Subject: Force-feedback wrist exoskeleton for our VR training rooms

Hello,

We run training rooms where people practise tool work in virtual reality. They see contact but don't feel it. We want a battery-powered exoskeleton for the right wrist that pushes the hand up and down and from side to side. Fingers and thumb must stay free to hold a tracked controller. We need 1,000 a year.

Travel should be at least 50° each way in flexion and extension, 25° towards the little finger and 15° towards the thumb. Each powered axis should give 0.20 N m steadily, 0.40 N m in peaks, and 600° a second unloaded. It should hold a steady push of 2.5 N on the hand. The wearer must always be able to overpower it, and it must move freely when off. People will also lean on it: 50 N on the hand at the end of travel must not break it.

It may weigh 350 g. It should reach no more than 170 mm back from the wrist joint, and no more than 85 mm sideways from the wrist's middle. One size has to fit forearms up to 260 mm round, adjusted without tools. Padding must not soak up sweat. The rooms are at 25 °C.

Allow for a mean draw of 4.4 W and 2.5 hours between charges. Our racks have charging ports to USB BC 1.2 with Micro-B plugs, and units recharge overnight. The link to our PCs is wireless LAN. One press of a button must cut the force on both axes within 0.2 s, and it must stay off.

We own the units and repair them ourselves. A trainer should be able to change the battery without tools, and our technicians should be able to swap anything else with ordinary hand tools. We are aiming for 450 euros a unit, tooling included.

Regards,
Operations, training rooms

# The design

**What the hand asks of the joints**

The push acts on the back of the hand, about 61 mm ahead of the flexion axis. Rated torque gives 0.20 / 0.061 = 3.3 N there and peak torque 6.6 N, so any adult can overpower it. The wearer is the larger load: 50 N at up to 70 mm, as the hand may shift a little, is 3.5 N m against a stop, over seventeen times the rated torque. That number sizes the structure. It also means that no drive shaft should sit in the load path.

**Two drives that fit beside and above a wrist**

The flexion drive has to lie on the thumb side, in line with the joint. The housing's inner face is 37 mm from the wrist's middle. A round gearmotor 50 mm long on that axis would reach 87 mm, over the 85 allowed. A flat spur-gear servo of 34 × 20 × 26 mm brings the outermost point, the button, to 74 mm. A belt from a motor further back would also fit, but it adds pulleys, tension and a wear part for the customer to service.

The servo's maker rates it at 0.20 N m; 0.40 peak and 600° a second are usual for its kind. Its 77:1 gears can be driven backwards and it has no brake, so nothing locks the wrist when power is off. The same servo drives both axes: one spare to stock, and one price to negotiate towards the 450 euros.

**Where the sideways axis goes**

The natural place is straight above the wrist joint. There, the rear lower edge of the second drive's housing would be 15.5 mm behind the joint and 29.5 above it. At 50° of extension it would swing down to 7 mm above the joint, inside the wrist. With the axis 22 mm further ahead, the same edge stays 20 mm up even at 60°.

The price is a mismatch. When the link turns 45°, the hand turns only about 29°. A hand plate fixed to the link would drag on the skin, so the plate slides 9 mm ahead and 6 back, and swivels 20° each way, on one post in the link's slot. Two soft foam pads stop the rattle.

**Keeping 50 N out of the servos**

Each servo hangs on its horn, and two rubber bushes hold its tail against turning. Ball bearings take everything else.

On the flexion axis, one bearing at the hub would have to resist a sideways push of 50 N at up to 75 mm within its 4 mm width. The arch leg is therefore a fork round the servo, with a 6702 bearing outside and a 6700 on the arm side, 34.8 mm apart. That push then puts 50 × 75 / 34.8 = 108 N on each. On the sideways axis there is height for only 6.3 mm between the middles of two F6703 bearings, so a push with the plate fully ahead puts 50 × 48 / 6.3 = 380 N on each. The bearings' static ratings have to be checked against these loads. Both sit in one plain bore, cut in a single pass so that they line up.

The stops are moulded in. At full extension a heel on the leg lies flat on a thickened part of the chassis wall: 3.5 N m at 18 mm is 195 N on about 32 mm², or 6 MPa.

**A housing along the forearm**

Servo, board and battery lie in a row, and the cover ends 164 mm behind the joint. Stacking the battery over the board would be shorter, but would bury the board, which has to sit directly under the stop button. Three round 18 × 65 mm cells would weigh about 135 g. A flat lithium polymer pack of 82 × 30 × 19 mm weighs about 95 g and stores 11.1 V × 1.24 Ah = 13.8 Wh. One of 65 mm, in a shorter housing, would save 27 g, but its 10.9 Wh would last 2.47 h when new and about 2 h when aged.

The cuff holds the housing by two 20 mm straps, 69 mm apart. The 50 N push acts up to 126 mm ahead of the front one, so the arm takes 50 × 126 / 69 = 91 N at the rear strap and 141 N at the front. A single strap would let the housing tilt.

**Materials and moulds for 1,000 a year**

Chassis, leg, cable cover, bridge, hand link, slider, hand plate and cuff carry load and are PA6-GF30. Aluminium would be stiffer, but is twice as dense and would need milling from solid for every unit. Outer shell, cover, hood and shoulder cover are PC-ABS. All are injection moulded, with walls mostly 2 to 2.5 mm thick and about 1° of draft. There are sixteen moulds, so slides are kept to two pieces, the leg and the cuff; the hood's vents open upwards to avoid another.

Moulding alone doesn't hold a bearing fit, so the seats in chassis and bridge are bored afterwards. The horns and the hub ring are turned from 6061 aluminium. Skin pads are closed-cell foam, or silicone in the palm, and the forearm straps coated webbing.

**One lead across a moving joint**

Only the second servo's lead crosses an axis. It is a flat ribbon, 2.4 × 0.8 mm, standing on edge in a chamber 3.4 mm high behind the first servo. That leaves 0.5 mm on each side, and it bends only its thin way. It then climbs inside the closed leg. Nothing electrical lies beyond the sideways axis.

The button turns over a hardware latch that cuts motor power and controller together. The controller can clear this latch but not set it. Charging starts only on a port that identifies itself as a charging port.

**Building it and opening it again**

The bridge is built first, with its bearings, horn and servo, then screwed to the leg with the first servo. The arch drops into the chassis, its stub entering the idler bearing. Board, battery, outer shell and cover follow, then the hand link and the cuff.

For a new battery, the latch is drawn back, the cover swings off with the plate that holds the pack down, and a ribbon lifts the pack off its foam. The shell's five screws can be reached with the cuff in place.

**Check against the brief**

- Travel: met; 60° each way against 50, and about 29° and 19° sideways at the wrist against 25 and 15.
- Torque: 0.20 N m is the servo's rating, but isn't shown to last in the heat named below; the 0.40 peak is to be tested. The sideways lever multiplies torque by (34 + 22) / 34 = 1.65, so a 0.40 N m peak would become 0.66 at the wrist. The controller therefore limits the second servo's current to what gives 0.40 / 1.65 = 0.24 N m. With the plate fully ahead and the link at 45° the factor is only 1 + 22 × cos 45° / 43 = 1.36 and the peak 0.33, so that limit must rise to 0.30.
- Speed: 600° a second is usual for such a servo; to be tested on the arch. Sideways it is missed at the wrist, where the lever leaves about 600 / 1.65 = 364; the buyer must be asked whether that will do.
- Steady 2.5 N: missed at the worst place. With the plate fully ahead, 2.5 N × 70 mm = 0.175 N m, and the arch's own weight adds about 0.05. That is 0.23 against 0.20 rated, within the peak for short spells. The servo must be one of the same size and speed rated for at least 0.25 N m, which still does if the arch's share is half as much again. Whether one can be bought is to be checked, and its mass and heat worked out.
- Overpowered by the wearer: met; the drives' peaks stay under 11 N on the hand. Free when off: there is no brake, but the gears' drag is to be tested.
- 50 N at the stops: margin missed in the cuff, and the whole to be tested. Moist PA6-GF30 bears some 60 MPa repeatedly, so the usual factor of 1.5 allows 40. With beams of 2.4 mm, I estimate that the bridge's tongue would see about 53 at its root. At the 4.2 mm drawn, the section modulus of a beam with its screw boss rises from about 73 to 104 mm³, which brings that to 53 × 73 / 104 = 37. That is too close for an estimate: the root has to be worked out with its notches, and thickened if it sees over 40. The cuff sees about 48, and that margin is thin. Its wall is drawn at 2.5 mm, swelling to about 4 at the bend. Where it peaks, at the bend, the strap slots or the screws, has to be worked out, and the cuff thickened further there until it sees 40 MPa at most.
- Mass: missed. Forearm unit 172 g, battery 95, arch 107, link 21 and plate 12 make an estimated 407 g. The fork, the second bearings and a pack that lasts are part of that, and they have to stay. Two stronger servos and the thicker cuff come on top; once their mass is worked out, the buyer must be asked whether the total will do.
- Reach: met; 74 mm sideways against 85, and 164 mm backwards. That is close to the 170 allowed, so the chosen pack must be checked to be no longer than 82 mm.
- Forearms: met; the straps open to 290 and 320 mm against 260, without tools.
- Free fingers and thumb: to be tested on small hands, as the palm strap shares the palm with the controller.
- Padding: met by closed-cell foam and silicone. The palm strap itself is nylon tape and can take up sweat; a coated tape with a loop face has to be found.
- 25 °C rooms: to be tested. I expect about 69 °C on the second servo's case, close to where such servos cut out. This has to be worked out again for the stronger servo, and the hood's vents enlarged if it stays so hot.
- Running time: met by a new pack, which lasts 3.1 h against 2.5. An aged one keeps about 80 %, and 13.76 × 0.8 / 4.4 = 2.5 h leaves nothing to spare, so the age at which to replace it has to be worked out. The mean draw is to be tested.
- Charging: met; 1.24 Ah at 0.4 A takes about 3.1 h plus the taper, within a night. The Micro-B socket draws 1.2 A of the 1.5 that a BC 1.2 port gives. Wireless LAN is on the board, its range to be tested.
- Stop: designed for 0.1 s; to be tested.
- Battery change without tools: met; a fingernail reaches the plug through a notch in the hatch.
- Other repairs: partly missed. Screws hold the main pieces, but straps are sewn on and bearings bonded in, so these are swapped with the cuff, plate, chassis, bridge or shell. Those are supplied as spares with straps and bearings fitted, if the buyer agrees to that.
- 1,000 a year: met by the choice of processes; it is about four a working day.
- 450 euros: not costed. One servo type, moulded structure and few slides serve it.

**Still open**

The model that follows has the cuff's thicker bend, but no further thickening, stronger servo, higher sideways current limit or coated palm tape yet.

- Needed before release: thicker cuff, stronger servo, higher sideways current limit, coated palm tape, the buyer's answers on weight, sideways speed and repairs, the costing, and every check and test named above.

design.py (build123d, millimetres) builds the pieces and their assembly, and ends with product, the parts list, where each made piece names the folder of its shop programs. Its other words: bodies: what moves as one, the first standing still; joins: how the copies of a body hold; joints: a tree, each at 0 in the pose drawn; holds_by: the pair that keeps a setting, or hand, or load; stops: copies that meet at the end of a range; followers: pushed along until they touch; springs: their two ends; cables: drawn only; order: each copy with the way it comes from, and how far; show: about six seconds of the product at work; stands: false if it is held, hung or bolted down; mounted: what a wall, door or bench holds; along: threaded on before the wire is fixed; in_place: wound, tied or threaded where it sits; yearly: how many are made in a year; spec: the ratings, loads, sizes and flows of such a product; turn: leaves its place by turning; drives: what moves each axis; tools: tool points with their payload. Part 1 of 3:

FILE: design.py
"""DK2: a force-feedback exoskeleton for the right wrist, with two servo axes."""

import math
from collections import namedtuple

from build123d import *


# ---- Axes and pose. x runs to the elbow, z out of the back of the wrist, the thumb side is -y.
AXIS_HEIGHT = 49
EXTENSION, ULNAR = 14, 7
FLEXION_RANGE = 60                  # each way from neutral
RADIAL_RANGE, ULNAR_RANGE = 30, 45  # of the hand link, whose axis lies ahead of the wrist's: 20 and 30 at the wrist
OVERTRAVEL = 1                      # from the end of a range to its hard stop
AXIS_OFFSET = 22                    # the deviation axis lies this far ahead of the flexion axis
ARM_SIDE = 37                       # from the deviation axis to the housing's inner face

# ---- Mouldings
WALL, RIB = 2, 1.4
DRAFT, RIB_DRAFT = 1, 0.6           # walls and ribs lean for the mould
EDGE = 1                            # radius of the outside edges
INSIDE_ROUND, FIT = 0.6, 0.15       # radius at the floors, and play at ribs and pockets

# ---- Fasteners
M2_CLEAR, M3_CLEAR, M2_SINK, M3_SINK, M2_WELL, M3_WELL = 2.4, 3.4, 4.5, 6.75, 4.6, 6.2
M2_SEAT, M3_SEAT, INSERT_LENGTH, M2_BOSS, M3_BOSS = 3, 4, 4, 6, 7.2
M2_TAP_DRILL, TAP_RUN_OUT = 1.6, 0.8
PILOT_PLAY = 0.15                   # where a moulding locates another piece

# ---- Servo: origin on its back, output along z, tail along x
SERVO_HEAD, SERVO_TAIL, SERVO_WIDTH, SERVO_CASE, SERVO_CORNER = 9.5, 24.5, 20, 19, 3
SERVO_BOSS_D, SERVO_BOSS, SERVO_COLLAR_D, SERVO_COLLAR = 11, 2, 8, 1.1
SERVO_HOLES = [(x, y) for x in (-7, 22) for y in (-7.5, 7.5)]
SERVO_THREAD, SERVO_SOCKET_Z = 6, 12
SPLINE_D, SPLINE_ROOT, SPLINE_TEETH, SPLINE_LENGTH = 5.9, 5.3, 25, 3.9      # 25-tooth servo spline
SPLINE_PLAY, SPLINE_MOUTH_D = 0.04, 6.2
HORN_SEAT = SERVO_CASE + SERVO_BOSS + SERVO_COLLAR

# ---- Each servo hangs on its horn, and two rubber bushes hold its tail against turning: its shaft carries the torque, the joint's bearings all else
TAIL_HOLES = SERVO_HOLES[2:]
SERVO_LIFT, SERVO_PLAY = 1.3, 0.5   # from the case to the bushes' seats, and to all else
BUSH_D, BUSH_LENGTH, BUSH_FLANGE_D, BUSH_FLANGE, BUSH_SEAT_D = 5, 3, 5.8, 0.8, 4.92
SLEEVE_D, SLEEVE_BORE, SLEEVE_LENGTH = 3, 2.2, 4.5

# ---- Ball bearings, bore and outside: slip fits in bored seats, with retaining compound outside, and on the link horn inside too
Bearing = namedtuple("Bearing", "bore d flange_d", defaults=[0])
HUB_BEARING, IDLER_BEARING, LINK_BEARING = Bearing(15, 21), Bearing(10, 15), Bearing(17, 23, 24.5)       # 6702, 6700, and F6703 with a flange
BEARING_WIDTH, INNER_LAND, OUTER_LAND = 4, 0.95, 0.8
BEARING_FLANGE, FLANGE_CHAMFER = 0.8, 0.2       # the lead-in under a flange leaves it a land
TURNED_PLAY, END_FLOAT = 0.02, 0.1
JOURNAL_D = HUB_BEARING.bore - TURNED_PLAY
HUB_SEAT_D, IDLER_SEAT_D, LINK_SEAT_D = (size.d + TURNED_PLAY for size in (HUB_BEARING, IDLER_BEARING, LINK_BEARING))

# ---- Horn of the flexion axis: origin on its face towards the servo
HORN_GAP, HORN_RECESS_D, HORN_WEB, CHAMFER = 0.4, 12, 4.1, 0.3
HORN_RECESS = HORN_SEAT - SERVO_CASE - HORN_GAP         # the servo's boss lies inside the horn
SCREW_SEAT = HORN_RECESS + HORN_WEB
HORN_D, HORN_FLANGE, HORN_PILOT_D, HORN_PILOT, HORN_PCD = 26, 2.6, 16.6, 2.9, 22
HORN_BORE, HORN_PLATE = 11, 2.5
HORN_GROOVE_D, HORN_GROOVE_DEPTH, HORN_GROOVE = 11.8, 1, 1.3        # for the hub cap's barb
HORN_LENGTH = HORN_FLANGE + HORN_PILOT + END_FLOAT + BEARING_WIDTH

# ---- Link horn, the deviation axis's shaft: origin likewise
LINK_HEAD_D, LINK_HEAD, LINK_HORN_BORE, LINK_PCD, LINK_THREAD, LINK_PILOT = 18.8, 0.9, 7.5, 12.4, 5.2, 0.5
BEARING_SPREAD = 6.3                # between the middles of its two bearings
LINK_JOURNAL_D = LINK_BEARING.bore - TURNED_PLAY
LINK_HORN_LENGTH = LINK_HEAD + BEARING_SPREAD + BEARING_WIDTH + END_FLOAT + LINK_PILOT
HORN_HOLES, LINK_HOLES = ([(pcd / 2 * math.cos(a), pcd / 2 * math.sin(a)) for a in (math.radians(45 + 90 * k) for k in range(4))] for pcd in (HORN_PCD, LINK_PCD))

# ---- Forearm housing: origin on the flexion axis at the inner face, z away from the arm
HALF, REAR, REAR_CORNER = 20, 161, 3
SEAM, FACE, TOP = 18, 32, 36        # heights of the shells' seam, the nose and the cover
RAMP_START, RAMP_FOOT, RAMP_TOP, RAMP_TAIL, RAMP_BLEND = 24, 27, 40, 48, 15
CURVE_X, CURVE_R = 119, 104         # the cover curves down from here
SLOT_LOW, SLOT_HIGH, SLOT_END = -0.8, 27.5, 25.5    # the slot for the arch leg; its rear end stops extension
ANVIL_Y = 15.5                      # there the chassis's wall is thickened inward to this, and backed by a post
NOSE_FLOOR, FLOOR_STEP, STEP_BLEND = -3.2, (34.5, 39.5), 3        # the floor steps down under the nose, where the arch passes behind the servo
IDLER_Z, IDLER_RELIEF = SLOT_LOW - BEARING_WIDTH, 0.3
IDLER_BOSS_D, IDLER_BOSS = (23, 17), 3
SERVO_1_BACK, TAIL_POST_D = 5, 7.6
FLEXION_STOP = 256                  # its front end, which stops flexion, in degrees from x
NOSE_LUG = [(-2, -18.5), (-1, -22), (7, -21.5), (12, -18.5)]
NOSE_LUG_TOP = 27
HUB_FOOT_D, HUB_NECK_D, HUB_NECK = 32, 28, 1.5
RING_D, RING_TOP, RING_MOUTH_D, RING_LIP_D = 27, 35, 23, 20
RING_FLANGE_D, RING_FLANGE, RING_LIP = 30, 0.8, 0.5
CAP_D, CAP_THICK, CAP_LIFT = 19.5, 1.2, 0.4
CAP_SPIGOT, CAP_SPIGOT_D, CAP_BARB_D = 2.3, 10.9, 11.6      # the soft barb snaps into the horn's groove, and can be prised out
HORN_1 = SERVO_1_BACK + SERVO_CASE + HORN_GAP
BEARING_Z = HORN_1 + HORN_LENGTH - BEARING_WIDTH
FRONT_POSTS = [(31, -14), (31, 14)]
REAR_POSTS = [(156.8, -15.4), (156.8, 15.4)]
BOARD_POSTS = [(67.5, 14), (54, -14)]
NOSE_POST, SPIGOT_D, SPIGOT = (16, -15), 4.4, 1.2       # its spigot lines the shell's bearing up with the chassis's
POST_D, POST_GRIP = 6.8, 4.1
CUFF_SCREWS = [(56, -5.5), (90.5, 0), (90.5, -11), (125, -5.5)]       # the outer two lie under the straps
CUFF_BOSS_D, CUFF_STANDOFF = 7.6, 2.5

# ---- Battery, board and leads
BATTERY_X, BATTERY_Z, BATTERY_SIZE, BATTERY_CORNER = 112.5, 4, (82, 30, 19), 2.5
BATTERY_TOP = BATTERY_Z + BATTERY_SIZE[2]
BATTERY_PAD, BATTERY_PAD_X = (8, 24, 3), (97, 145)      # soft foam, squeezed by a third when the cover is shut: 3 N in all
SIDE_PAD, SIDE_PAD_AT = (52, 12, 3), (110, 11)          # firm foam on both side walls; the pack's ends and top meet flat faces
BAY_END_RIBS, BAY_PLAY = (-4, 4), 0.4                   # these ribs stand behind the bay's rear wall
SHELL_KEY_X, SHELL_KEY = 148, (3, 1.3)                  # a low key on each side wall rises past the seam
GIRDER, GIRDER_LOW, GIRDER_FRONT = 1, 27, 72.5          # the cover's two ribs
PULL_TAB_X, PULL_TAB_WIDTH, PULL_TAB_THICK, PULL_TAB_FOLD, PULL_TAB_ENDS = 78, 8, 0.5, (6, 0.8), (12, 14)
BOARD_X, BOARD_SIZE, BOARD_Z, BOARD_THICK, BOARD_HOLE = 48.25, (44.5, 34), 20.6, 1.6, 2.2
BOARD_TOP = BOARD_Z + BOARD_THICK
PLUG_NOTCH_X, PLUG_NOTCH_WIDTH = 66.5, 8.8      # in the hatch, for a fingernail at the battery's plug
BATTERY_SOCKET, SERVO_SOCKETS, USB_SOCKET = (62.5, -11.2), [(37, -4.2), (37, 4.2)], (45, -15.6)
USB_TAB, USB_WINDOW = (9.4, 1.3), 10        # for a USB Micro-B socket
BOARD_CORNER, BOARD_NOTCH = 0.6, (5, 15)        # the servo leads come up through the notch in its front edge
SWITCH_SIZE, SWITCH_BODY, SWITCH_HEIGHT, SWITCH_TRAVEL = 6.2, 2.6, 4.3, 0.5
WIRE_D, BATTERY_WIRE_D = 0.8, 1.2   # a servo's lead is a flat ribbon of three fine-strand silicone wires, AWG 28
LEAD_FORK, FORK_SKEW = (31, 2.7), 20        # both grommets are turned by this, which eases the lead's bend at full extension
GROMMET_D, GROMMET_GROOVE_D, GROMMET_LENGTH, GROMMET_SQUEEZE = 4.6, 3.4, 4, 0.5
FORK_WIDTH, FORK_THICK, FORK_OVER = 7.6, 1.5, 2      # a notched rib, which reaches this far past the grommet's middle

# ---- Cover, button and latch
COVER_HALF, COVER_END, COVER_ROUND, COVER_NOSE_HALF = 18.5, 164, 3, 16
HOOK_Y, HOOK_WIDTH, HOOK_LENGTH, HOOK_THICK = 6.5, 6, 2.4, 1.5
HATCH_RIB_X, HATCH_RIB_Y, HATCH_RIB_LENGTH = 151.6, 11, 4
BUTTON_X, BUTTON_D, BUTTON_PROUD = 63, 10, 1
BUTTON_FLANGE_D, BUTTON_FLANGE, BUTTON_STEM = 11.8, 1, 2.6
BUTTON_GAP = 0.4                    # over the switch, so that no tolerance holds its contact open
BUTTON_TRAVEL = BUTTON_GAP + SWITCH_TRAVEL
BUTTON_SPRING_D, BUTTON_SPRING_COILS, BUTTON_SPRING_FREE = 4.5, 6, 13
BUTTON_SPRING_FITTED = TOP + BUTTON_PROUD - WALL - BOARD_TOP - SWITCH_BODY
LIGHT_X, LIGHT_HOLE = 53, 1.5
PIPE_D, PIPE_LENGTH, PIPE_HEAD_D, PIPE_HEAD = 2, 8.5, 3, 1.5
KNOB_X, KNOB_LENGTH, KNOB_WIDTH, KNOB_TOP = 143, 4, 11, 35.5
GUARD_X, GUARD_LENGTH, GUARD_TOP = 147.5, 2, 33.5
WINDOW_X, WINDOW_SIZE = 156, (7.5, 15)
CATCH_FRONT, CATCH_POST, CATCH_REAR, CATCH_WIDTH, CATCH_TOP = 154.5, 156.8, 159, 14, 30.5
LATCH_Z, LATCH_THICK, LATCH_FRONT, LATCH_TIP, LATCH_TRAVEL = 26.2, 1.8, 130, 156.2, 2.6
SHUTTER_X, SHUTTER_TOP = 137, 31.5
BOLT_RIB_X, BOLT_PLAY, BOLT_CHAMFER = 148.4, 0.05, (0.8, 0.35)      # a rib keeps the bolt's tip down, and a chamfer leads it under the catch
SPRING_D, SPRING_WIRE, SPRING_COILS, SPRING_FITTED, SPRING_FREE = 3, 0.35, 9, 10, 12.5
RETAINER_SCREWS, RETAINER_BOSS, RETAINER_WELL = [(141, -11), (141, 11)], 1, 2       # the heads lie sunk, away from the battery
RETAINER_X, RETAINER_TOP, RETAINER_SIZE = 129, LATCH_Z - FIT, (40, 29)      # its flat underside holds the battery down, and reaches past the pack's middle
RETAINER_END, RETAINER_NOSE = 153, 15       # its nose carries the bolt close to the catch

# ---- Arch leg: as the housing, but turning with the arch
LEG_LEAN, LEG_FRONT, LEG_REAR, LEG_REAR_SLOPE = 45, 14.5, 14, 0.2
LEG_INNER, LEG_PLATE, LEG_FACE = 6.5, 24.6, 27
LEG_WALL, SHOULDER_ROOF = 2.5, 3.5  # they carry the hand's push against a stop
DRUM_R, DRUM_BORE_R, DRUM_WRAP, HAT_R = 17, 15.2, 120, 15.8
STOP_LUG_R, STOP_LUG_FROM, STOP_LUG_TO = 19.3, 180, 193      # the lug that meets the slot's front end squarely
HEEL_Y, HEEL_TOP = (16, HALF), 14.5      # the heel on its rear face, which lies flat on the slot's rear end at full extension
TAIL_CLEAR = 10.7                   # the leg passes this far from the servo's middle
SHOULDER_FRONT, SHOULDER_REAR, SHOULDER_FOOT, SHOULDER_LOW, SHOULDER_TOP = -43.5, -16, 20.5, 22.5, 44
SWEEP = 0.16                        # the arch's rear face runs back as it crosses the wrist

# ---- Cable cover: it closes the leg, and runs on behind the servo to the idler bearing, which makes the leg a fork
CHEEK_LOW, CHEEK_CLEAR, CHEEK_FAR = SLOT_LOW + 0.4, 12, 29.2
CHEEK_FRONT = -28.3                 # ahead of this it lies flush in the leg, clear of the palm strap
CHEEK_TOP = CHEEK_LOW + WALL
LEAD_Z = (CHEEK_TOP + SERVO_1_BACK) / 2     # the second lead crosses the axis on edge, midway between this cheek and the servo's back
COVER_WELLS, LEG_FORK = [(24, -9), (21, 10), (16, -9)], (23.5, 0.5)       # along and across the leg
WELL_D, WELL_FLOOR, CUP_D, CUP_DEPTH = 8.5, 2, M2_BOSS + 0.2, 1.5       # each of the leg's bosses stands in a cup
CUP_FLOOR = LEG_INNER - CUP_DEPTH
STUB_D, STUB_END = IDLER_BEARING.bore - TURNED_PLAY, IDLER_Z + 0.2       # milled to size after moulding

# ---- Arch bridge, hood and shoulder cover: origin where the flexion axis crosses the wrist's middle
FLOOR_Z, RIM_Z, SKIRT_Z, HOOD_TOP = 36, 44.5, 29.5, 61.5
SKIRT_INNER, SKIRT_FRONT, LIP_GAP = 16, 10.6, 0.6     # the skirt round the bearings' boss, and its lip over the rail
LINK_BOSS_R = 13.7
NECK_Y = -(ARM_SIDE + LEG_INNER)
HOOD_FRONT, HOOD_REAR, HOOD_NEAR = -39.5, -6.5, -28.5
HOOD_FAR, HOOD_CORNER = 19, 4
HOOD_FACETS = [(-28.5, 50), (-27.3, 59.5), (-24, 61.5), (8, 61.5), (19, 57)]
HOOD_BEVEL_FRONT, HOOD_BEVEL_REAR = 3, 1.5
TONGUE_END, TONGUE_BEAM, BEAM_RUN_OUT, HUB_NOTCH = -61.5, 4.2, -33, (-12, 10.5)
TONGUE_SCREWS = [(-37, -57.7), (-21.8, -57.7), (-37, -47.5), (-20.2, -47.5)]
LEAD_HOLE, LEAD_HOLE_D = (-29, -52.6), 7    # through tongue and roof, wide enough for a plug
HOOD_SCREWS = [(-35, -19), (-35, 11.5), (-11.2, 13.6)]
LID_SCREWS = [(-33.5, -34.5), (-18, -34.5)]
POCKET_RIBS, ARCH_POST_D = (-12, 3), 5.4
VENT, VENT_PITCH = 3, 4.8           # slots that air the servo, in the hood's front and far end
FRONT_VENTS, FRONT_VENT_AT, FAR_VENTS, FAR_VENT_AT = 5, (-36.9, -4, RIM_Z + 3), 3, (-24.5, 10, RIM_Z + 5)       # how many, and the middle of their sills' inner ends
PLUG_ARCH = (7, 4.2)                # through the walls of hood and shoulder cover
LID_WALL, LID_NEAR, LID_CREASE, LID_TOP = 1.6, -70.5, 50, 55.5
LID_PROFILE = [(LID_NEAR, 47), (-62, 52.5), (-52, 55.5), (-28, 53)]
SERVO_2_BACK = FLOOR_Z + WALL + SERVO_LIFT + SERVO_CASE
HORN_2 = SERVO_2_BACK - SERVO_CASE - HORN_GAP
LINK_BEARING_Z = [HORN_2 - LINK_HEAD - BEARING_WIDTH - k * BEARING_SPREAD for k in range(2)]
LINK_BORE_Z = (LINK_BEARING_Z[0] + BEARING_WIDTH - BEARING_FLANGE, LINK_BEARING_Z[1] + BEARING_FLANGE)      # one plain bore takes both bearings, with a flange on each mouth
LINK_SEAT = HORN_2 - LINK_HORN_LENGTH

# ---- Hand link: origin on the deviation axis. Hand plate: origin under the rail, at the strap
LINK_HUB_R, LINK_LOW, LINK_TOP, LINK_CLEAR_R, RAIL_ROOT = 15.8, 22.6, 32, LINK_BOSS_R + 0.5, -10.8
HUB_RIM, HUB_ROUND = (-8, 7), 1.5   # the rail's walls run on round the bridge's boss as a rim, which dies away between these places; the radius where it meets floor and walls
LINK_BEVEL = [(10.8, LINK_LOW), (13, 26.3)]     # the hub's rear is cut back for the wrist at full extension
RAIL_WIDTH, RAIL_HEIGHT, RAIL_END, RAIL_RISE, RAIL_FLOOR = 20, 6, -53.5, 5, 2
PLATE_X, PLATE_Z = -39, 25
RAIL_SWELL, SWELL_BLEND = (-32, -22), 25        # between these places its walls rise to the hub's height
RAIL_NOSE, RAIL_KNEE = 2.6, -20     # the channel's front wall, and where its floor rises to the hub
FLOAT_BACK, FLOAT_AHEAD, SWIVEL = 6, 9, 20
PIVOT_X, PIVOT_D, PIVOT_LENGTH, PIVOT_FLANK = 5, 7.2, 10, 17.5       # its post is a lozenge, whose flanks end the swivel in the rail's slot
SLIDER_D, SLIDER_THICK = 15, 3.8    # a disc that is keyed on the post
SLIDER_LIFT, SLIDER_PLAY = 0.25, 0.3      # the slider runs with play
SLIDER_PAD, SLIDER_PAD_SQUEEZE, SLIDER_PAD_Y = (5, 3, 2), 0.6, 5.5       # soft foam that presses with 0.25 N in all
SLIDER_RECESS = SLIDER_PAD[2] - SLIDER_PAD_SQUEEZE - SLIDER_LIFT
PLATE_THICK, PLATE_FRONT, PLATE_REAR, PLATE_FLAT, PLATE_BEND = 2.2, -13.5, 18, 6.5, 10
WING_ANGLE, WING_LENGTH, WING_SLOT_Y = 18, 15.5, 13.5
EAR_X, EAR_WIDTH, EAR_HEIGHT, EAR_FROM = 12, 2.5, 2, 7
PALM_HALF, PALM_DEPTH, PALM_SLANT, PALM_KNEE, PALM_PAD_WIDTH = 36, 44.5, 20, -7, 24
PALM_LEVEL = 1.5 - PALM_DEPTH       # below this both straps run straight across the palm
PALM_ENDS, HOOK_ENDS, PALM_PAD_ENDS, HOOK_TAPE = (4.5, 6), (4.5, 47.5), (1.5, 1.5), (18, 35)       # their straight ends lap by 72, for hands of 170 to 230 girth

# ---- Cuff and straps: origin as the bridge, but fixed to the forearm
STRAP_WIDTH, STRAP_THICK, STRAP_SLOT, PAD_THICK = 20, 1, (21, 3), 3
PAD_CORNER, SOFT_CORNER = 3, 0.5
LAYER = STRAP_THICK + 0.02          # from one layer of webbing to the next
CUFF_X, STRAP_PITCH = 90.5, 69
STRAP_X = (CUFF_X - STRAP_PITCH / 2, CUFF_X + STRAP_PITCH / 2)
CUFF_SPINE, CUFF_WING, CUFF_NECK, CUFF_NECK_Y, CUFF_FLARE = 101, 43, 62, -28, 0.6
SPINE_LOW, SPINE_HIGH, CUFF_FAR, NOTCH_Y, NOTCH_WIDTHS = -23.5, 8, 7.5, -13, (5, 8)
CUFF_WALL = 2.5
CUFF_MID = -(ARM_SIDE - CUFF_STANDOFF - CUFF_WALL / 2)
CUFF_COURSE = [(-25.8, -32.8, 0), (CUFF_MID + 29, -13, -29), (CUFF_MID + 18, 2.3, -18), (CUFF_FAR, 20.9, 0)]
CUFF_BACK = [*CUFF_COURSE[:2], (CUFF_MID + 15, 5.6, -15), CUFF_COURSE[-1]]      # its outer face takes a tighter bend, so the wall swells where the ears lever on it
CUFF_NECK_ROUND = 8                 # where the neck leaves the spine
TOP_SLOT_Y, TAB_NOTCH_Z = 1.5, -19.5
TAB_TOP, TAB_KNEE, TAB_BEND, TAB_EYE = 7, -17, 7, CUFF_BOSS_D + 0.4     # each buckle's loop lies doubled between cuff and housing, with an eye round a stand-off
LINER_SPINE, LINER_LOW, LINER_HIGH, LINER_HOLE = 96, -14.5, 4, 7
TOP_PAD_SIZE, TOP_PAD_PITCH, TOP_PAD_AT = (30, 10), 40, 8
BUCKLE_AT, BUCKLE_TILT, BUCKLE_WIDTH, BUCKLE_EARS, TONGUE_WIDTH = (-32.3, -22.5), 20, 25, 27, 17
ANCHOR_BAR, MIDDLE_BAR, FRONT_BAR, BAR_D = (4.2, 0), (9.6, 1), (13.3, 1.7), 2.6     # along and out of the buckle
KEEPER_LENGTH, KEEPER_THICK = 8, 4.5
TAIL_END, FOLD_R, FOLD_EASE, FOLD_LAP = 22.5, 1.5, (6, 4), 8       # each tail is folded back and bar-tacked, too thick for keeper and buckle: the straps open to 290 and 320 round


def tan(degrees):
    return math.tan(math.radians(degrees))


def polar(radius, degrees, centre=(0, 0)):
    return (centre[0] + radius * math.cos(math.radians(degrees)), centre[1] + radius * math.sin(math.radians(degrees)))


def level(z):
    return Plane.XY.offset(z)


def both_sides(points):
    """An outline that is symmetric about x, anticlockwise, from its upper half."""
    return [*((x, -y) for x, y in points), *reversed(points)]


def insert_seats(places, z, depth, diameter=M2_SEAT):
    """Tapered holes for inserts, from z upward."""
    with BuildPart() as seats:
        with Locations([(x, y, z) for x, y in places]):
            Cone(diameter / 2, diameter / 2 - depth * tan(RIB_DRAFT), depth, align=(Align.CENTER, Align.CENTER, Align.MIN))
    return seats.part


def seat(diameter, depth, relief=0):
    """A bore with a lead-in, from z = 0 downward. With relief, only a bearing's outer ring rests on its floor."""
    radius = diameter / 2
    floor = [(radius - OUTER_LAND, -depth), (radius - OUTER_LAND, -depth - relief)] if relief else []
    with BuildPart() as bore:
        with BuildSketch(Plane.XZ):
            Polygon((0, 0), (radius + CHAMFER, 0), (radius, -CHAMFER), (radius, -depth), *floor, (0, -depth - relief), align=None)
        revolve(axis=Axis.Z)
    return bore.part


def lead_fork(depth):
    """A notched rib that squeezes a grommet. Origin in the grommet, the lead along x, the rib's foot depth below it."""
    with BuildPart() as fork:
        with BuildSketch(level(FORK_OVER)):
            Rectangle(FORK_THICK, FORK_WIDTH)
        extrude(amount=-FORK_OVER - depth, taper=-RIB_DRAFT)
        with BuildSketch(level(-GROMMET_GROOVE_D / 2)):
            Rectangle(2 * FORK_THICK, GROMMET_GROOVE_D - GROMMET_SQUEEZE)
        extrude(amount=GROMMET_D, taper=-RIB_DRAFT, mode=Mode.SUBTRACT)
    return fork.part


def sharp_edges(body, above):
    """The edges of a body that reach above a height and at which its faces meet at an angle."""
    def kinked(edge):
        middle = edge.position_at(0.5)
        first, second = (face.normal_at(middle) for face in body.faces() if edge in face.edges())
        return first.get_angle(second) > 10
    return [edge for edge in body.edges() if edge.bounding_box().max.Z > above + 0.1 and kinked(edge)]


# ================================================================ Bands: straps, pads and curved plates
Run = namedtuple("Run", "start end heading")


def runs(course, shift=0, lead=None, tail=None):
    """The straights of a band that passes circles (u, v, radius), positive for a left turn, moved left by shift.
    With lead and tail, the first and last circles only aim the band, and its ends are that long."""
    out = []
    for (u0, v0, r0), (u1, v1, r1) in zip(course, course[1:]):
        heading = math.degrees(math.atan2(v1 - v0, u1 - u0) - math.asin((r1 - r0) / math.hypot(u1 - u0, v1 - v0)))
        out.append(Run(polar(shift - r0, heading + 90, (u0, v0)), polar(shift - r1, heading + 90, (u1, v1)), heading))
    if lead:
        out[0] = out[0]._replace(start=polar(-lead, out[0].heading, out[0].end))
    if tail:
        out[-1] = out[-1]._replace(end=polar(tail, out[-1].heading, out[-1].start))
    return out


def band_edge(course, shift, lead=None, tail=None):
    straights = runs(course, shift, lead, tail)
    with BuildLine() as edge:
        for run in straights:
            Line(run.start, run.end)
        for before, after in zip(straights, straights[1:]):
            TangentArc(before.end, after.start, tangent=polar(1, before.heading))
    return edge.line, straights[0].start, straights[-1].end


def band(course, thickness, lead=None, tail=None, left_course=None):
    """The section of a band. Its left face may follow a course of its own."""
    left, left_start, left_end = band_edge(left_course or course, thickness / 2, lead, tail)
    right, right_start, right_end = band_edge(course, -thickness / 2, lead, tail)
    with BuildSketch() as section:
        with BuildLine():
            add([left, right])
            Line(left_start, right_start)
            Line(left_end, right_end)
        make_face()
    return section.sketch


def beside(course, shift):
    return [(u, v, r - shift) for u, v, r in course]


def back(circle, shift=0):
    """The same circle passed the other way round, larger by shift."""
    u, v, r = circle
    return (u, v, -math.copysign(abs(r) + shift, r))


# ================================================================ Forearm housing
def housing_outline(inset=0):
    with BuildSketch() as outline:
        with BuildLine():
            FilletPolyline(*both_sides([(0, HALF - inset), (REAR - inset, HALF - inset)]), radius=max(REAR_CORNER - inset, 1))
            CenterArc((0, 0), HALF - inset, 90, 180)
        make_face()
    return outline.sketch


def side_profile(depth):
    """All that lies more than depth under the cover's face, seen from the side."""
    with BuildSketch(Plane.XZ) as profile:
        with BuildLine():
            curve = CenterArc((CURVE_X, TOP - CURVE_R), CURVE_R - depth, 90, -35)
            Polyline(curve @ 1, ((curve @ 1).X, 0), (-2 * HALF, 0), (-2 * HALF, TOP - depth), curve @ 0)
        make_face()
    return profile.sketch


def housing_body(inset=0):
    """The outer shell's bulk from the seam up, or with inset the room in it."""
    with BuildPart() as body:
        extrude(housing_outline(inset).moved(Pos(0, 0, SEAM)), TOP - SEAM, taper=DRAFT)
        extrude(side_profile(TOP - FACE + inset), 2 * HALF, both=True, mode=Mode.INTERSECT)
    return body.part


def leg_slot(z):
    """The slot in which the arch leg swings, from the seam to z."""
    with BuildPart() as slot:
        with BuildSketch(level(SEAM)):
            Polygon((0, 0), (SLOT_END, 0), (SLOT_END, 30), (-30, 30), (-30, -30), polar(30, FLEXION_STOP), align=None)
        extrude(amount=z - SEAM, taper=DRAFT)
    return slot.part


def post_outline(diameter, places):
    """Screw posts, each tied by a web to the side wall, and in the rear corners to the end wall too."""
    with BuildSketch() as posts:
        for x, y in places:
            with Locations((x, y)):
                Circle(diameter / 2)
            with Locations((x, math.copysign((abs(y) + HALF - 1) / 2, y))):
                Rectangle(0.7 * diameter, HALF - 1 - abs(y))
            if (x, y) in REAR_POSTS:
                with Locations(((x + REAR - 1) / 2, y + math.copysign(0.4, y))):
                    Rectangle(REAR - 1 - x, 0.7 * diameter + 0.8)
    return posts.sketch


def chassis_fittings():
    """Posts, ribs and the battery bay's end walls on the chassis floor; what rises past the seam clocks the outer shell."""
    bay_front, bay_rear = (BATTERY_X + s * (BATTERY_SIZE[0] / 2 + BAY_PLAY) for s in (-1, 1))
    with BuildPart() as fittings:
        with BuildSketch(level(BOARD_Z)):
            add(post_outline(POST_D, BOARD_POSTS))
            with Locations((bay_front - RIB / 2, 0)):
                Rectangle(RIB, 2 * (HALF - 1))
            with Locations([(SHELL_KEY_X, s * (HALF - WALL)) for s in (-1, 1)]):
                Rectangle(SHELL_KEY[0], 2 * SHELL_KEY[1])
        extrude(amount=1 - BOARD_Z, taper=-RIB_DRAFT)
        extrude(post_outline(POST_D, FRONT_POSTS).moved(Pos(0, 0, BOARD_Z)), NOSE_FLOOR + 1 - BOARD_Z, taper=-RIB_DRAFT)
        with BuildSketch(level(SEAM)):
            add(post_outline(POST_D, REAR_POSTS))
            with Locations((bay_rear + RIB / 2, 0)):
                Rectangle(RIB, 2 * REAR_POSTS[1][1])
            with Locations([((bay_rear + REAR - 1) / 2, y) for y in BAY_END_RIBS]):
                Rectangle(REAR - 1 - bay_rear, RIB)
        extrude(amount=1 - SEAM, taper=-RIB_DRAFT)
        extrude(post_outline(POST_D, [NOSE_POST]).moved(Pos(0, 0, SEAM)), NOSE_FLOOR + 1 - SEAM, taper=-RIB_DRAFT)
        with Locations((*NOSE_POST, SEAM)):
            Cylinder(SPIGOT_D / 2, SPIGOT, align=(Align.CENTER, Align.CENTER, Align.MIN))
        chamfer(fittings.edges(Select.LAST).group_by(Axis.Z)[-1], CHAMFER)
        with BuildSketch(level(SERVO_1_BACK - SERVO_LIFT)):
            with Locations(TAIL_HOLES):
                Circle(TAIL_POST_D / 2)
        extrude(amount=NOSE_FLOOR + 1 - SERVO_1_BACK + SERVO_LIFT, taper=-DRAFT)
        with BuildSketch(level(SEAM)):
            add(housing_outline(-2))
            add(housing_outline(WALL + FIT), mode=Mode.SUBTRACT)
        extrude(amount=BOARD_Z, mode=Mode.SUBTRACT)
    return fittings.part


def chassis_body(inset=0, nose=NOSE_FLOOR):
    """The chassis's bulk from the seam down, or with inset the room in it."""
    with BuildPart() as body:
        extrude(housing_outline(inset).moved(Pos(0, 0, SEAM)), NOSE_FLOOR - 1 - SEAM, taper=DRAFT)
        with BuildSketch(Plane.XZ) as side:
            Polygon((-2 * HALF, nose), (FLOOR_STEP[0], nose), (FLOOR_STEP[1] - inset / 2, inset), (2 * REAR, inset), (2 * REAR, TOP), (-2 * HALF, TOP), align=None)
            fillet(side.vertices().filter_by_position(Axis.X, 0, REAR), STEP_BLEND)
        extrude(amount=2 * HALF, both=True, mode=Mode.INTERSECT)
    return body.part


def floor_edges(body):
    return [edge for edge in sharp_edges(body, NOSE_FLOOR - 1) if edge.bounding_box().max.Z < SEAM - 1]


CHASSIS_GROMMET = Pos(*LEAD_FORK, LEAD_Z) * Rot(0, 0, FORK_SKEW)
# The posts are hollow from the arm side, up to these heights
POST_WELLS = ((FRONT_POSTS, BOARD_TOP - POST_GRIP), (REAR_POSTS, SEAM - POST_GRIP), ([NOSE_POST], SEAM + SPIGOT - POST_GRIP), (BOARD_POSTS, BOARD_Z - INSERT_LENGTH - 2.5))


def make_chassis():
    with BuildPart() as chassis:
        add(chassis_body())
        fillet(floor_edges(chassis.part), EDGE)
        with BuildPart(mode=Mode.SUBTRACT) as room:
            add(chassis_body(WALL, SLOT_LOW))
            fillet(floor_edges(room.part), INSIDE_ROUND)
        with BuildSketch(level(SEAM)):          # the anvil for the leg's heel
            with Locations((FRONT_POSTS[1][0], ANVIL_Y)):
                Rectangle(FRONT_POSTS[1][0] - SLOT_END, HALF - 1 - ANVIL_Y, align=(Align.MAX, Align.MIN))
        extrude(amount=NOSE_FLOOR + 1 - SEAM, taper=-RIB_DRAFT)
        add(leg_slot(SLOT_LOW), mode=Mode.SUBTRACT)
        add(chassis_fittings())
        with Locations(level(NOSE_FLOOR).reverse()):        # the idler bearing's blind seat
            Cone(IDLER_BOSS_D[0] / 2, IDLER_BOSS_D[1] / 2, IDLER_BOSS, align=(Align.CENTER, Align.CENTER, Align.MIN))
        fillet(chassis.edges().group_by(Axis.Z)[0], EDGE)
        with Locations((0, 0, SLOT_LOW)):
            add(seat(IDLER_SEAT_D, BEARING_WIDTH, IDLER_RELIEF), mode=Mode.SUBTRACT)
        with Locations([(x, y, SERVO_1_BACK - SERVO_LIFT) for x, y in TAIL_HOLES]):
            add(seat(BUSH_SEAT_D, SERVO_1_BACK - NOSE_FLOOR), mode=Mode.SUBTRACT)
        add(CHASSIS_GROMMET * lead_fork(LEAD_Z - NOSE_FLOOR - 1))
        with BuildSketch():                     # stand-offs for the cuff
            with Locations(CUFF_SCREWS):
                Circle(CUFF_BOSS_D / 2)
        extrude(amount=-CUFF_STANDOFF)
        with Locations([(x, y, WALL) for x, y in CUFF_SCREWS]):
            Hole(M3_SEAT / 2, WALL + CUFF_STANDOFF)
        for places, well_top in POST_WELLS:
            with BuildSketch(level(NOSE_FLOOR)):
                with Locations(places):
                    Circle(M2_WELL / 2 + 0.1)
            extrude(amount=well_top - NOSE_FLOOR, taper=RIB_DRAFT, mode=Mode.SUBTRACT)
        with Locations([(x, y, BOARD_Z) for x, y in [*FRONT_POSTS, *REAR_POSTS, NOSE_POST]]):
            Hole(M2_CLEAR / 2, 2 * POST_GRIP)
        with Locations([(x, y, BOARD_Z) for x, y in BOARD_POSTS]):
            Hole(M2_SEAT / 2, INSERT_LENGTH + 1)
    return chassis.part


def cover_section(inset=0):
    """Across the cover and the ramp: a flat top with round shoulders."""
    half, high = COVER_HALF - inset, TOP - inset
    with BuildSketch(Plane.YZ.offset(RAMP_START)) as section:
        lean = tan(2 * DRAFT)
        Polygon((-half - 2 * lean, FACE - 2), (half + 2 * lean, FACE - 2), (half - (high - FACE) * lean, high), ((high - FACE) * lean - half, high), align=None)
        fillet(section.vertices().group_by(Axis.Y)[-1], COVER_ROUND - inset)
    return section.sketch


def cover_plan(inset=0):
    with BuildSketch() as plan:
        Polygon(*both_sides([(RAMP_TOP, COVER_NOSE_HALF), (RAMP_TAIL + 3, HALF), (COVER_END, HALF)]), align=None)
        fillet(plan.vertices().group_by(Axis.X)[-1], REAR_CORNER + 1)
        if inset:
            offset(amount=-inset, kind=Kind.INTERSECTION)
    return plan.sketch


def ramp():
    with BuildPart() as wedge:
        extrude(cover_section(), RAMP_TAIL - RAMP_START + 1)
        with BuildSketch(Plane.XZ) as slope:
            Polygon((RAMP_START, FACE - 1), (RAMP_TAIL, FACE - 1), (RAMP_TAIL, FACE), (RAMP_TOP - 0.4, TOP - 0.1), (RAMP_FOOT, FACE), (RAMP_START, FACE), align=None)
            fillet(slope.vertices().sort_by(Axis.X)[2], RAMP_BLEND)
        extrude(amount=HALF, both=True, mode=Mode.INTERSECT)
        extrude(cover_plan().moved(Pos(0, 0, TOP)), FACE - TOP, taper=2 * DRAFT, mode=Mode.SUBTRACT)
    return wedge.part


def shell_recesses():
    """What is hollowed from inside the outer shell: the ramp, the windows for the cover's hooks, the USB window and the room under the catch."""
    with BuildPart() as recesses:
        with BuildSketch(Plane.XZ):
            Polygon((RAMP_FOOT + 1, FACE - WALL - 1), (RAMP_TOP - 1.6, FACE - WALL - 1), (RAMP_TOP - 1.7, TOP - 2.6), (RAMP_FOOT + 1, FACE - WALL), align=None)
        extrude(amount=FRONT_POSTS[1][1] - M2_BOSS / 2 - 0.4, both=True)
        with BuildSketch(level(FACE - WALL - 1)):
            with Locations([(RAMP_TOP - 1, s * HOOK_Y) for s in (-1, 1)]):
                Rectangle(4, HOOK_WIDTH + 0.6)
        extrude(amount=WALL + 1 + HOOK_THICK + FIT, taper=DRAFT)
        with BuildSketch(level(SEAM)):
            with Locations((USB_SOCKET[0], 1 - HALF)):
                Rectangle(USB_WINDOW, 4)
        extrude(amount=BOARD_TOP + 0.3 - SEAM, taper=DRAFT)
        with BuildSketch(level(SEAM)):
            with Locations((CATCH_POST - 2.5, 0)):
                Rectangle(5.3, CATCH_WIDTH + 1.4)
        extrude(amount=LATCH_Z + LATCH_THICK + FIT - SEAM, taper=DRAFT)
    return recesses.part


def make_outer_shell():
    with BuildPart() as shell:
        add(housing_body())
        fillet(sharp_edges(shell.part, SEAM), EDGE)
        add(ramp())
        with Locations((0, 0, FACE)):
            Cone(HUB_FOOT_D / 2, HUB_NECK_D / 2, HUB_NECK, align=(Align.CENTER, Align.CENTER, Align.MIN))
        with BuildSketch(level(SEAM)) as lug:
            Polygon(*NOSE_LUG, align=None)
            fillet(lug.vertices().sort_by(Axis.Y)[:2], EDGE)
        extrude(amount=NOSE_LUG_TOP - SEAM, taper=DRAFT)
        with BuildPart(mode=Mode.SUBTRACT) as room:
            add(housing_body(WALL))
            fillet(sharp_edges(room.part, SEAM), INSIDE_ROUND)
        add(leg_slot(SLOT_HIGH), mode=Mode.SUBTRACT)
        with BuildPart():                       # screw bosses, the light pipe's sleeve
            extrude(post_outline(M2_BOSS, FRONT_POSTS).moved(Pos(0, 0, BOARD_TOP)), FACE - BOARD_TOP, taper=-RIB_DRAFT)
            extrude(post_outline(M2_BOSS, REAR_POSTS).moved(Pos(0, 0, SEAM)), FACE - SEAM, taper=-RIB_DRAFT)
            extrude(post_outline(POST_D, [NOSE_POST]).moved(Pos(0, 0, SEAM)), FACE - SEAM, taper=-RIB_DRAFT)
            with Locations((LIGHT_X, 0, FACE - WALL - 0.75)):
                Cylinder(PIPE_D / 2 + 1.1, 3.5)
            add(housing_body(0.7), mode=Mode.INTERSECT)
        with BuildSketch(level(SEAM)):
            with Locations(((CATCH_FRONT + CATCH_REAR) / 2, 0)):
                RectangleRounded(CATCH_REAR - CATCH_FRONT + 0.3, CATCH_WIDTH + 0.3, 0.8)
        catch = extrude(amount=CATCH_TOP - SEAM, taper=DRAFT, mode=Mode.PRIVATE)
        add(catch - housing_body(WALL / 2))
        with BuildSketch(Plane.XZ):             # lead-in for the latch
            Polygon((CATCH_FRONT - 0.5, CATCH_TOP - 1.9), (CATCH_FRONT + 1.9, CATCH_TOP + 0.5), (CATCH_FRONT - 0.5, CATCH_TOP + 0.5), align=None)
        extrude(amount=CATCH_WIDTH, both=True, mode=Mode.SUBTRACT)
        add(shell_recesses(), mode=Mode.SUBTRACT)
        with BuildSketch(level(FACE + 1)):      # battery hatch
            with Locations((BATTERY_X, 0)):
                RectangleRounded(BATTERY_SIZE[0] + 2 * BAY_PLAY, BATTERY_SIZE[1] + 2 * BAY_PLAY, BATTERY_CORNER)
            with Locations((PLUG_NOTCH_X, -BATTERY_SIZE[1] / 2 - BAY_PLAY)):
                RectangleRounded(20, PLUG_NOTCH_WIDTH, BATTERY_CORNER, align=(Align.MIN, Align.MIN))
        extrude(amount=SEAM - FACE - 1, taper=-RIB_DRAFT, mode=Mode.SUBTRACT)
        with BuildSketch(level(SEAM)):          # button, light pipe and hub ring
            with Locations((BUTTON_X, 0)):
                Circle(BUTTON_D / 2 + 0.25)
            with Locations((LIGHT_X, 0)):
                Circle(PIPE_D / 2 + 0.1)
            Circle(RING_D / 2 + 0.1)
        extrude(amount=TOP - SEAM, mode=Mode.SUBTRACT)
        with Locations((0, 0, BEARING_Z + RING_FLANGE / 2)):
            Cylinder(RING_FLANGE_D / 2 + FIT, RING_FLANGE, mode=Mode.SUBTRACT)
        with Locations((*NOSE_POST, SEAM)):
            Cylinder((SPIGOT_D + PILOT_PLAY) / 2, 2 * SPIGOT, mode=Mode.SUBTRACT)
        add([insert_seats(FRONT_POSTS, BOARD_TOP, FACE - 1.4 - BOARD_TOP), insert_seats(REAR_POSTS, SEAM, FACE - SEAM),
             insert_seats([NOSE_POST], SEAM + SPIGOT, FACE - 1.4 - SEAM - SPIGOT)], mode=Mode.SUBTRACT)
    return shell.part


def cover_body(inset=0):
    """The cover's bulk, or with inset the room under it."""
    with BuildPart() as body:
        with BuildLine(Plane.XZ) as spine:
            Line((RAMP_START, TOP), (CURVE_X, TOP))
            CenterArc((CURVE_X, TOP - CURVE_R), CURVE_R, 90, -30)
        sweep(cover_section(inset), spine.wire())
        extrude(cover_plan(inset).moved(Pos(0, 0, SEAM)), TOP - SEAM + 1, taper=DRAFT, mode=Mode.INTERSECT)
    return body.part


def girders(y, rear):
    """Two ribs that stiffen the cover from its hooks to the latch's guides: shallow over the shell, deep in the hatch, where they back the retainer."""
    front, lean = RAMP_TOP + WALL / 2, 0.1
    toe = RETAINER_X - RETAINER_SIZE[0] / 2
    with BuildPart() as ribs:
        with BuildSketch(level(RETAINER_TOP)):
            with Locations([(BATTERY_X, s * y) for s in (-1, 1)]):
                Rectangle(REAR, GIRDER)
        extrude(amount=TOP - RETAINER_TOP, taper=-RIB_DRAFT)
        with BuildSketch(Plane.XZ):
            Polygon((front, TOP), (front, FACE + FIT), (GIRDER_FRONT - lean, FACE + FIT), (GIRDER_FRONT, GIRDER_LOW), (toe, GIRDER_LOW), (toe + 1, RETAINER_TOP),
                    (rear, RETAINER_TOP), (rear, TOP), align=None)
        extrude(amount=HALF, both=True, mode=Mode.INTERSECT)
    return ribs.part

def make_cover():
    guide_y, seat_x = KNOB_WIDTH / 2 + FIT, SHUTTER_X - SPRING_FITTED
    with BuildPart() as cover:
        add(cover_body())
        extrude(side_profile(TOP - FACE), 2 * HALF, both=True, mode=Mode.SUBTRACT)
        with BuildSketch(level(FACE)):          # hooks
            with Locations([(RAMP_TOP - HOOK_LENGTH / 2 + 0.8, s * HOOK_Y) for s in (-1, 1)]):
                Rectangle(HOOK_LENGTH + 1, HOOK_WIDTH)
        extrude(amount=HOOK_THICK)
        with BuildSketch(level(GUARD_TOP)):     # guard behind the latch knob
            with Locations((GUARD_X, 0)):
                SlotOverall(KNOB_WIDTH - 0.4, GUARD_LENGTH, rotation=90)
        extrude(amount=-2.5, taper=-2 * DRAFT)
        add(cover_body(WALL), mode=Mode.SUBTRACT)
        with BuildPart():
            with BuildSketch(level(RETAINER_TOP)):      # the latch's guides and the spring's seat
                with Locations([((seat_x - RIB + GUARD_X + 2) / 2, s * (guide_y + RIB / 2)) for s in (-1, 1)]):
                    Rectangle(GUARD_X + 2 - seat_x + RIB, RIB)
                with Locations((seat_x - RIB / 2, 0)):
                    Rectangle(RIB, 2 * guide_y)
            extrude(amount=TOP - RETAINER_TOP, taper=-RIB_DRAFT)
            with BuildSketch(level(RETAINER_TOP + RETAINER_BOSS)):      # the retainer's bosses
                with Locations(RETAINER_SCREWS):
                    Circle(M2_BOSS / 2)
                with Locations([(x, math.copysign(guide_y + 2, y)) for x, y in RETAINER_SCREWS]):
                    Rectangle(4, 3)
            extrude(amount=TOP - RETAINER_TOP, taper=-RIB_DRAFT)
            with BuildSketch(level(LATCH_Z + LATCH_THICK + FIT)):       # ribs that keep the spring straight and the latch down
                with Locations([((seat_x - 1 + SHUTTER_X - LATCH_TRAVEL - 0.2) / 2, s * (SPRING_D / 2 + 0.3 + 0.6)) for s in (-1, 1)]):
                    Rectangle(SHUTTER_X - LATCH_TRAVEL - 0.2 - seat_x + 1, 1.2)
            extrude(amount=TOP - LATCH_Z, taper=-RIB_DRAFT)
            with BuildSketch(level(RETAINER_TOP - WALL)):       # ribs that drop into the hatch and keep the hooks engaged
                with Locations([(HATCH_RIB_X, s * HATCH_RIB_Y) for s in (-1, 1)]):
                    Rectangle(HATCH_RIB_LENGTH, RIB)
            extrude(amount=TOP - LATCH_Z, taper=-RIB_DRAFT)
            with BuildSketch(level(LATCH_Z + LATCH_THICK + BOLT_PLAY)):
                with Locations((BOLT_RIB_X, 0)):
                    Rectangle(GIRDER, 2 * guide_y + RIB)
            extrude(amount=TOP - LATCH_Z, taper=-RIB_DRAFT)
            add(girders(guide_y + RIB / 2, seat_x - RIB / 2))
            extrude(side_profile(WALL / 2), 2 * HALF, both=True, mode=Mode.INTERSECT)
        with BuildSketch(level(SEAM)):
            with Locations((BUTTON_X, 0)):
                Circle(BUTTON_D / 2 + 0.4)
            with Locations((LIGHT_X, 0)):
                Circle(LIGHT_HOLE / 2)
            with Locations((KNOB_X - LATCH_TRAVEL / 2, 0)):
                RectangleRounded(KNOB_LENGTH + LATCH_TRAVEL, KNOB_WIDTH + 0.2, 0.6)
            with Locations((WINDOW_X, 0)):
                RectangleRounded(*WINDOW_SIZE, 0.8)
        extrude(amount=TOP, mode=Mode.SUBTRACT)
        add(insert_seats(RETAINER_SCREWS, RETAINER_TOP + RETAINER_BOSS, INSERT_LENGTH + 1), mode=Mode.SUBTRACT)
    return cover.part


def make_latch():
    plate_top, knob_front = LATCH_Z + LATCH_THICK, KNOB_X - KNOB_LENGTH / 2
    with BuildPart() as latch:
        with BuildSketch(Plane.XZ):             # the bolt, with its lead-in underneath
            Polygon((LATCH_FRONT, LATCH_Z), (LATCH_TIP - 1.2, LATCH_Z), (LATCH_TIP, LATCH_Z + 1.2), (LATCH_TIP, plate_top - BOLT_CHAMFER[1]),
                    (LATCH_TIP - BOLT_CHAMFER[0], plate_top), (LATCH_FRONT, plate_top), align=None)
        extrude(amount=KNOB_WIDTH / 2 - 0.05, both=True)
        with BuildSketch(level(plate_top)):
            with Locations((KNOB_X, 0)):
                RectangleRounded(KNOB_LENGTH + 0.06, KNOB_WIDTH - 0.3, 0.9)
        extrude(amount=KNOB_TOP - plate_top, taper=RIB_DRAFT)
        fillet(latch.faces().sort_by(Axis.Z)[-1].edges(), 0.7)
        with BuildSketch(level(plate_top)):     # the shutter closes the slot and takes the spring
            with Locations(((SHUTTER_X + knob_front + 1) / 2, 0)):
                Rectangle(knob_front + 1 - SHUTTER_X, KNOB_WIDTH - 0.8)
        extrude(amount=SHUTTER_TOP - plate_top, taper=RIB_DRAFT)
        with BuildSketch(level(LATCH_Z)):
            with Locations((knob_front + 0.3, 0)):
                Rectangle(5.6, KNOB_WIDTH - 3.4)
        extrude(amount=SHUTTER_TOP - 1.3 - LATCH_Z, taper=DRAFT, mode=Mode.SUBTRACT)
        with BuildSketch(level(LATCH_Z)):
            with Locations((KNOB_X - 0.1, 0)):
                Rectangle(1.7, KNOB_WIDTH - 3.8)
        extrude(amount=KNOB_TOP - 1.4 - LATCH_Z, taper=DRAFT, mode=Mode.SUBTRACT)
    return latch.part


def make_latch_retainer():
    thick = RETAINER_TOP - BATTERY_TOP
    with BuildPart() as retainer:
        with BuildSketch():
            with Locations((RETAINER_X, 0)):
                RectangleRounded(*RETAINER_SIZE, PAD_CORNER)
                RectangleRounded(RETAINER_END - RETAINER_X, RETAINER_NOSE, PAD_CORNER / 2, align=(Align.MIN, Align.CENTER))
        extrude(amount=thick)
        with BuildSketch():
            with Locations(RETAINER_SCREWS):
                Circle(POST_D / 2)
        extrude(amount=-RETAINER_BOSS)
        with Locations([(x, y, thick) for x, y in RETAINER_SCREWS]):
            Hole(M2_WELL / 2, RETAINER_WELL)
        with Locations([(x, y, thick - RETAINER_WELL) for x, y in RETAINER_SCREWS]):
            CounterSinkHole(M2_CLEAR / 2, M2_SINK / 2, thick, 90)
    return retainer.part


def coil(diameter, length):
    with BuildPart() as spring:
        with BuildSketch():
            Circle(diameter / 2)
            Circle(diameter / 2 - SPRING_WIRE, mode=Mode.SUBTRACT)
        extrude(amount=length)
    return spring.part


def make_latch_spring():
    return coil(SPRING_D, SPRING_FITTED)


def make_button_spring():
    return coil(BUTTON_SPRING_D, BUTTON_SPRING_FITTED)


def make_button():
    """Origin on top of its flange."""
    top, tip = TOP + BUTTON_PROUD - (FACE - WALL), BOARD_TOP + SWITCH_HEIGHT + BUTTON_GAP - (FACE - WALL)
    r, stem = BUTTON_D / 2, BUTTON_STEM / 2
    with BuildPart() as button:
        with BuildSketch(Plane.XZ):
            with BuildLine():
                Polyline((r - 0.1, top - 0.9), (r, 0), (BUTTON_FLANGE_D / 2, 0), (BUTTON_FLANGE_D / 2, -BUTTON_FLANGE), (r - 1.3, -BUTTON_FLANGE),
                         (r - 1.4, top - WALL), (stem, top - WALL), (stem - 0.15, tip), (0, tip), (0, top))
                TangentArc((0, top), (r - 0.1, top - 0.9), tangent=(1, 0))
            make_face()
        revolve(axis=Axis.Z)
    return button.part


def make_hub_ring():
    height, seat, lip = RING_TOP - BEARING_Z, HUB_SEAT_D / 2, RING_LIP_D / 2
    with BuildPart() as ring:
        with BuildSketch(Plane.XZ) as section:
            Polygon((seat + CHAMFER, 0), (RING_FLANGE_D / 2, 0), (RING_FLANGE_D / 2, RING_FLANGE), (RING_D / 2, RING_FLANGE), (RING_D / 2, height), (RING_MOUTH_D / 2, height),
                    (lip, BEARING_WIDTH + RING_LIP), (lip, BEARING_WIDTH), (seat, BEARING_WIDTH), (seat, CHAMFER), align=None)
            fillet(section.vertices().group_by(Axis.Y)[-1].sort_by(Axis.X)[-1], EDGE)
        revolve(axis=Axis.Z)
    return ring.part


def make_hub_cap():
    """Origin on the horn's end."""
    spigot, hollow, seat, top = CAP_SPIGOT_D / 2, CAP_SPIGOT_D / 2 - CAP_THICK, JOURNAL_D / 2 - CHAMFER, CAP_LIFT + CAP_THICK
    barb = [(spigot - CHAMFER, -CAP_SPIGOT), (CAP_BARB_D / 2, -HORN_GROOVE_DEPTH - 0.5), (spigot, -HORN_GROOVE_DEPTH - 0.1)]
    with BuildPart() as cap:
        with BuildSketch(Plane.XZ) as section:
            Polygon((0, CAP_LIFT), (hollow - 0.05, CAP_LIFT), (hollow, -CAP_SPIGOT), *barb, (spigot, 0),
                    (seat, 0), (seat, CAP_LIFT), (CAP_D / 2, CAP_LIFT), (CAP_D / 2, top), (0, top), align=None)
            fillet(section.vertices().group_by(Axis.Y)[-1].sort_by(Axis.X)[-1], 0.8)
        revolve(axis=Axis.Z)
    return cap.part


def spline_points(play=0):
    return [polar(((SPLINE_ROOT if k % 2 else SPLINE_D) + play) / 2, 180 * k / SPLINE_TEETH) for k in range(2 * SPLINE_TEETH)]


def horn_socket():
    """Section of what both horns have on the servo's side: the recess for its boss, and the spline's lead-in."""
    recess = HORN_RECESS_D / 2
    return [(0, HORN_RECESS + SPLINE_MOUTH_D / 2), (SPLINE_MOUTH_D / 2, HORN_RECESS), (recess, HORN_RECESS), (recess, 0)]


def make_horn():
    step, journal, bore = HORN_FLANGE + HORN_PILOT, JOURNAL_D / 2, HORN_BORE / 2
    with BuildPart() as horn:
        with BuildSketch(Plane.XZ):
            Polygon(*horn_socket(), (HORN_D / 2 - CHAMFER, 0), (HORN_D / 2, CHAMFER), (HORN_D / 2, HORN_FLANGE - CHAMFER), (HORN_D / 2 - CHAMFER, HORN_FLANGE),
                    (HORN_PILOT_D / 2, HORN_FLANGE), (HORN_PILOT_D / 2, step - CHAMFER), (HORN_PILOT_D / 2 - CHAMFER, step), (journal, step), (journal, HORN_LENGTH - CHAMFER), (journal - CHAMFER, HORN_LENGTH),
                    (bore + CHAMFER, HORN_LENGTH), (bore, HORN_LENGTH - CHAMFER), (bore, SCREW_SEAT), (0, SCREW_SEAT), align=None)
            with Locations((0, HORN_LENGTH - HORN_GROOVE_DEPTH)):
                Rectangle(HORN_GROOVE_D / 2, HORN_GROOVE, align=(Align.MIN, Align.MAX), mode=Mode.SUBTRACT)
        revolve(axis=Axis.Z)
        with BuildSketch():
            Polygon(*spline_points(SPLINE_PLAY), align=None)
            with Locations(HORN_HOLES):
                Circle(1)                       # M2
        extrude(amount=HORN_LENGTH, mode=Mode.SUBTRACT)
    return horn.part


def make_link_horn():
    """It passes through both bearings and hangs on the upper one by its head; the hand link is screwed to its end."""
    head, journal, bore, end = LINK_HEAD_D / 2, LINK_JOURNAL_D / 2, LINK_HORN_BORE / 2, LINK_HORN_LENGTH
    with BuildPart() as horn:
        with BuildSketch(Plane.XZ):
            Polygon(*horn_socket(), (head - CHAMFER, 0), (head, CHAMFER), (head, LINK_HEAD), (journal, LINK_HEAD), (journal, end - CHAMFER), (journal - CHAMFER, end),
                    (bore, end), (bore, SCREW_SEAT), (0, SCREW_SEAT), align=None)
        revolve(axis=Axis.Z)
        with BuildSketch():
            Polygon(*spline_points(SPLINE_PLAY), align=None)
        extrude(amount=end, mode=Mode.SUBTRACT)
        with Locations([(x, y, end) for x, y in LINK_HOLES]):
            Hole(1, LINK_THREAD)                # M2
            Hole(M2_TAP_DRILL / 2, LINK_THREAD + TAP_RUN_OUT)
    return horn.part


PULL_TAB_COURSE = [(y, PULL_TAB_THICK / 2 + PULL_TAB_FOLD[1], PULL_TAB_FOLD[1]) for y in (-HALF, PULL_TAB_FOLD[0], -HALF)]


def make_pull_tab():
    """A ribbon that is stuck on the battery and folded back; origin on the battery's top."""
    with BuildPart() as tab:
        extrude(Plane.YZ * band(PULL_TAB_COURSE, PULL_TAB_THICK, *PULL_TAB_ENDS), PULL_TAB_WIDTH / 2, both=True)
    return tab.part


def make_battery_pad():
    with BuildPart() as pad:
        with BuildSketch():
            RectangleRounded(*BATTERY_PAD[:2], PAD_CORNER)
        extrude(amount=BATTERY_PAD[2])
    return pad.part


def make_side_pad():
    with BuildPart() as pad:
        with BuildSketch():
            RectangleRounded(*SIDE_PAD[:2], PAD_CORNER)
        extrude(amount=SIDE_PAD[2])
    return pad.part


def make_main_board():
    with BuildPart() as board:
        with BuildSketch() as outline:
            with Locations((BOARD_X, 0)):
                Rectangle(*BOARD_SIZE)
            with Locations((USB_SOCKET[0], -(BOARD_SIZE[1] + USB_TAB[1]) / 2)):
                Rectangle(*USB_TAB)
            with Locations((BOARD_X - BOARD_SIZE[0] / 2, 0)):
                Rectangle(*BOARD_NOTCH, align=(Align.MIN, Align.CENTER), mode=Mode.SUBTRACT)
            fillet(outline.vertices(), BOARD_CORNER)
            with Locations(FRONT_POSTS + BOARD_POSTS):
                Circle(BOARD_HOLE / 2, mode=Mode.SUBTRACT)
        extrude(amount=BOARD_THICK)
    return board.part


# ================================================================ Arch
def on_leg(along, across):
    """A place on the leg: along it from the axis, and across it towards the elbow."""
    return polar(across, LEG_LEAN, polar(along, 90 + LEG_LEAN))


def tail_line(across, clear):
    """The line of the leg that lies parallel to the servo's side at full extension."""
    angle = math.radians(90 + LEG_LEAN - FLEXION_RANGE - OVERTRAVEL)
    return on_leg((clear + across * math.cos(angle)) / math.sin(angle), across)


def leg_edges(z, inset=0):
    """At height z: the leg's front and rear edge across it, and the shoulder's front, rear and top."""
    drop = LEG_FACE - z
    lean, top = drop * tan(DRAFT) - inset, SHOULDER_TOP + drop * tan(DRAFT) - inset * SHOULDER_ROOF / LEG_WALL
    return -LEG_FRONT - lean, LEG_REAR + drop * LEG_REAR_SLOPE - inset, SHOULDER_FRONT - lean, SHOULDER_REAR + drop * SWEEP - inset, top
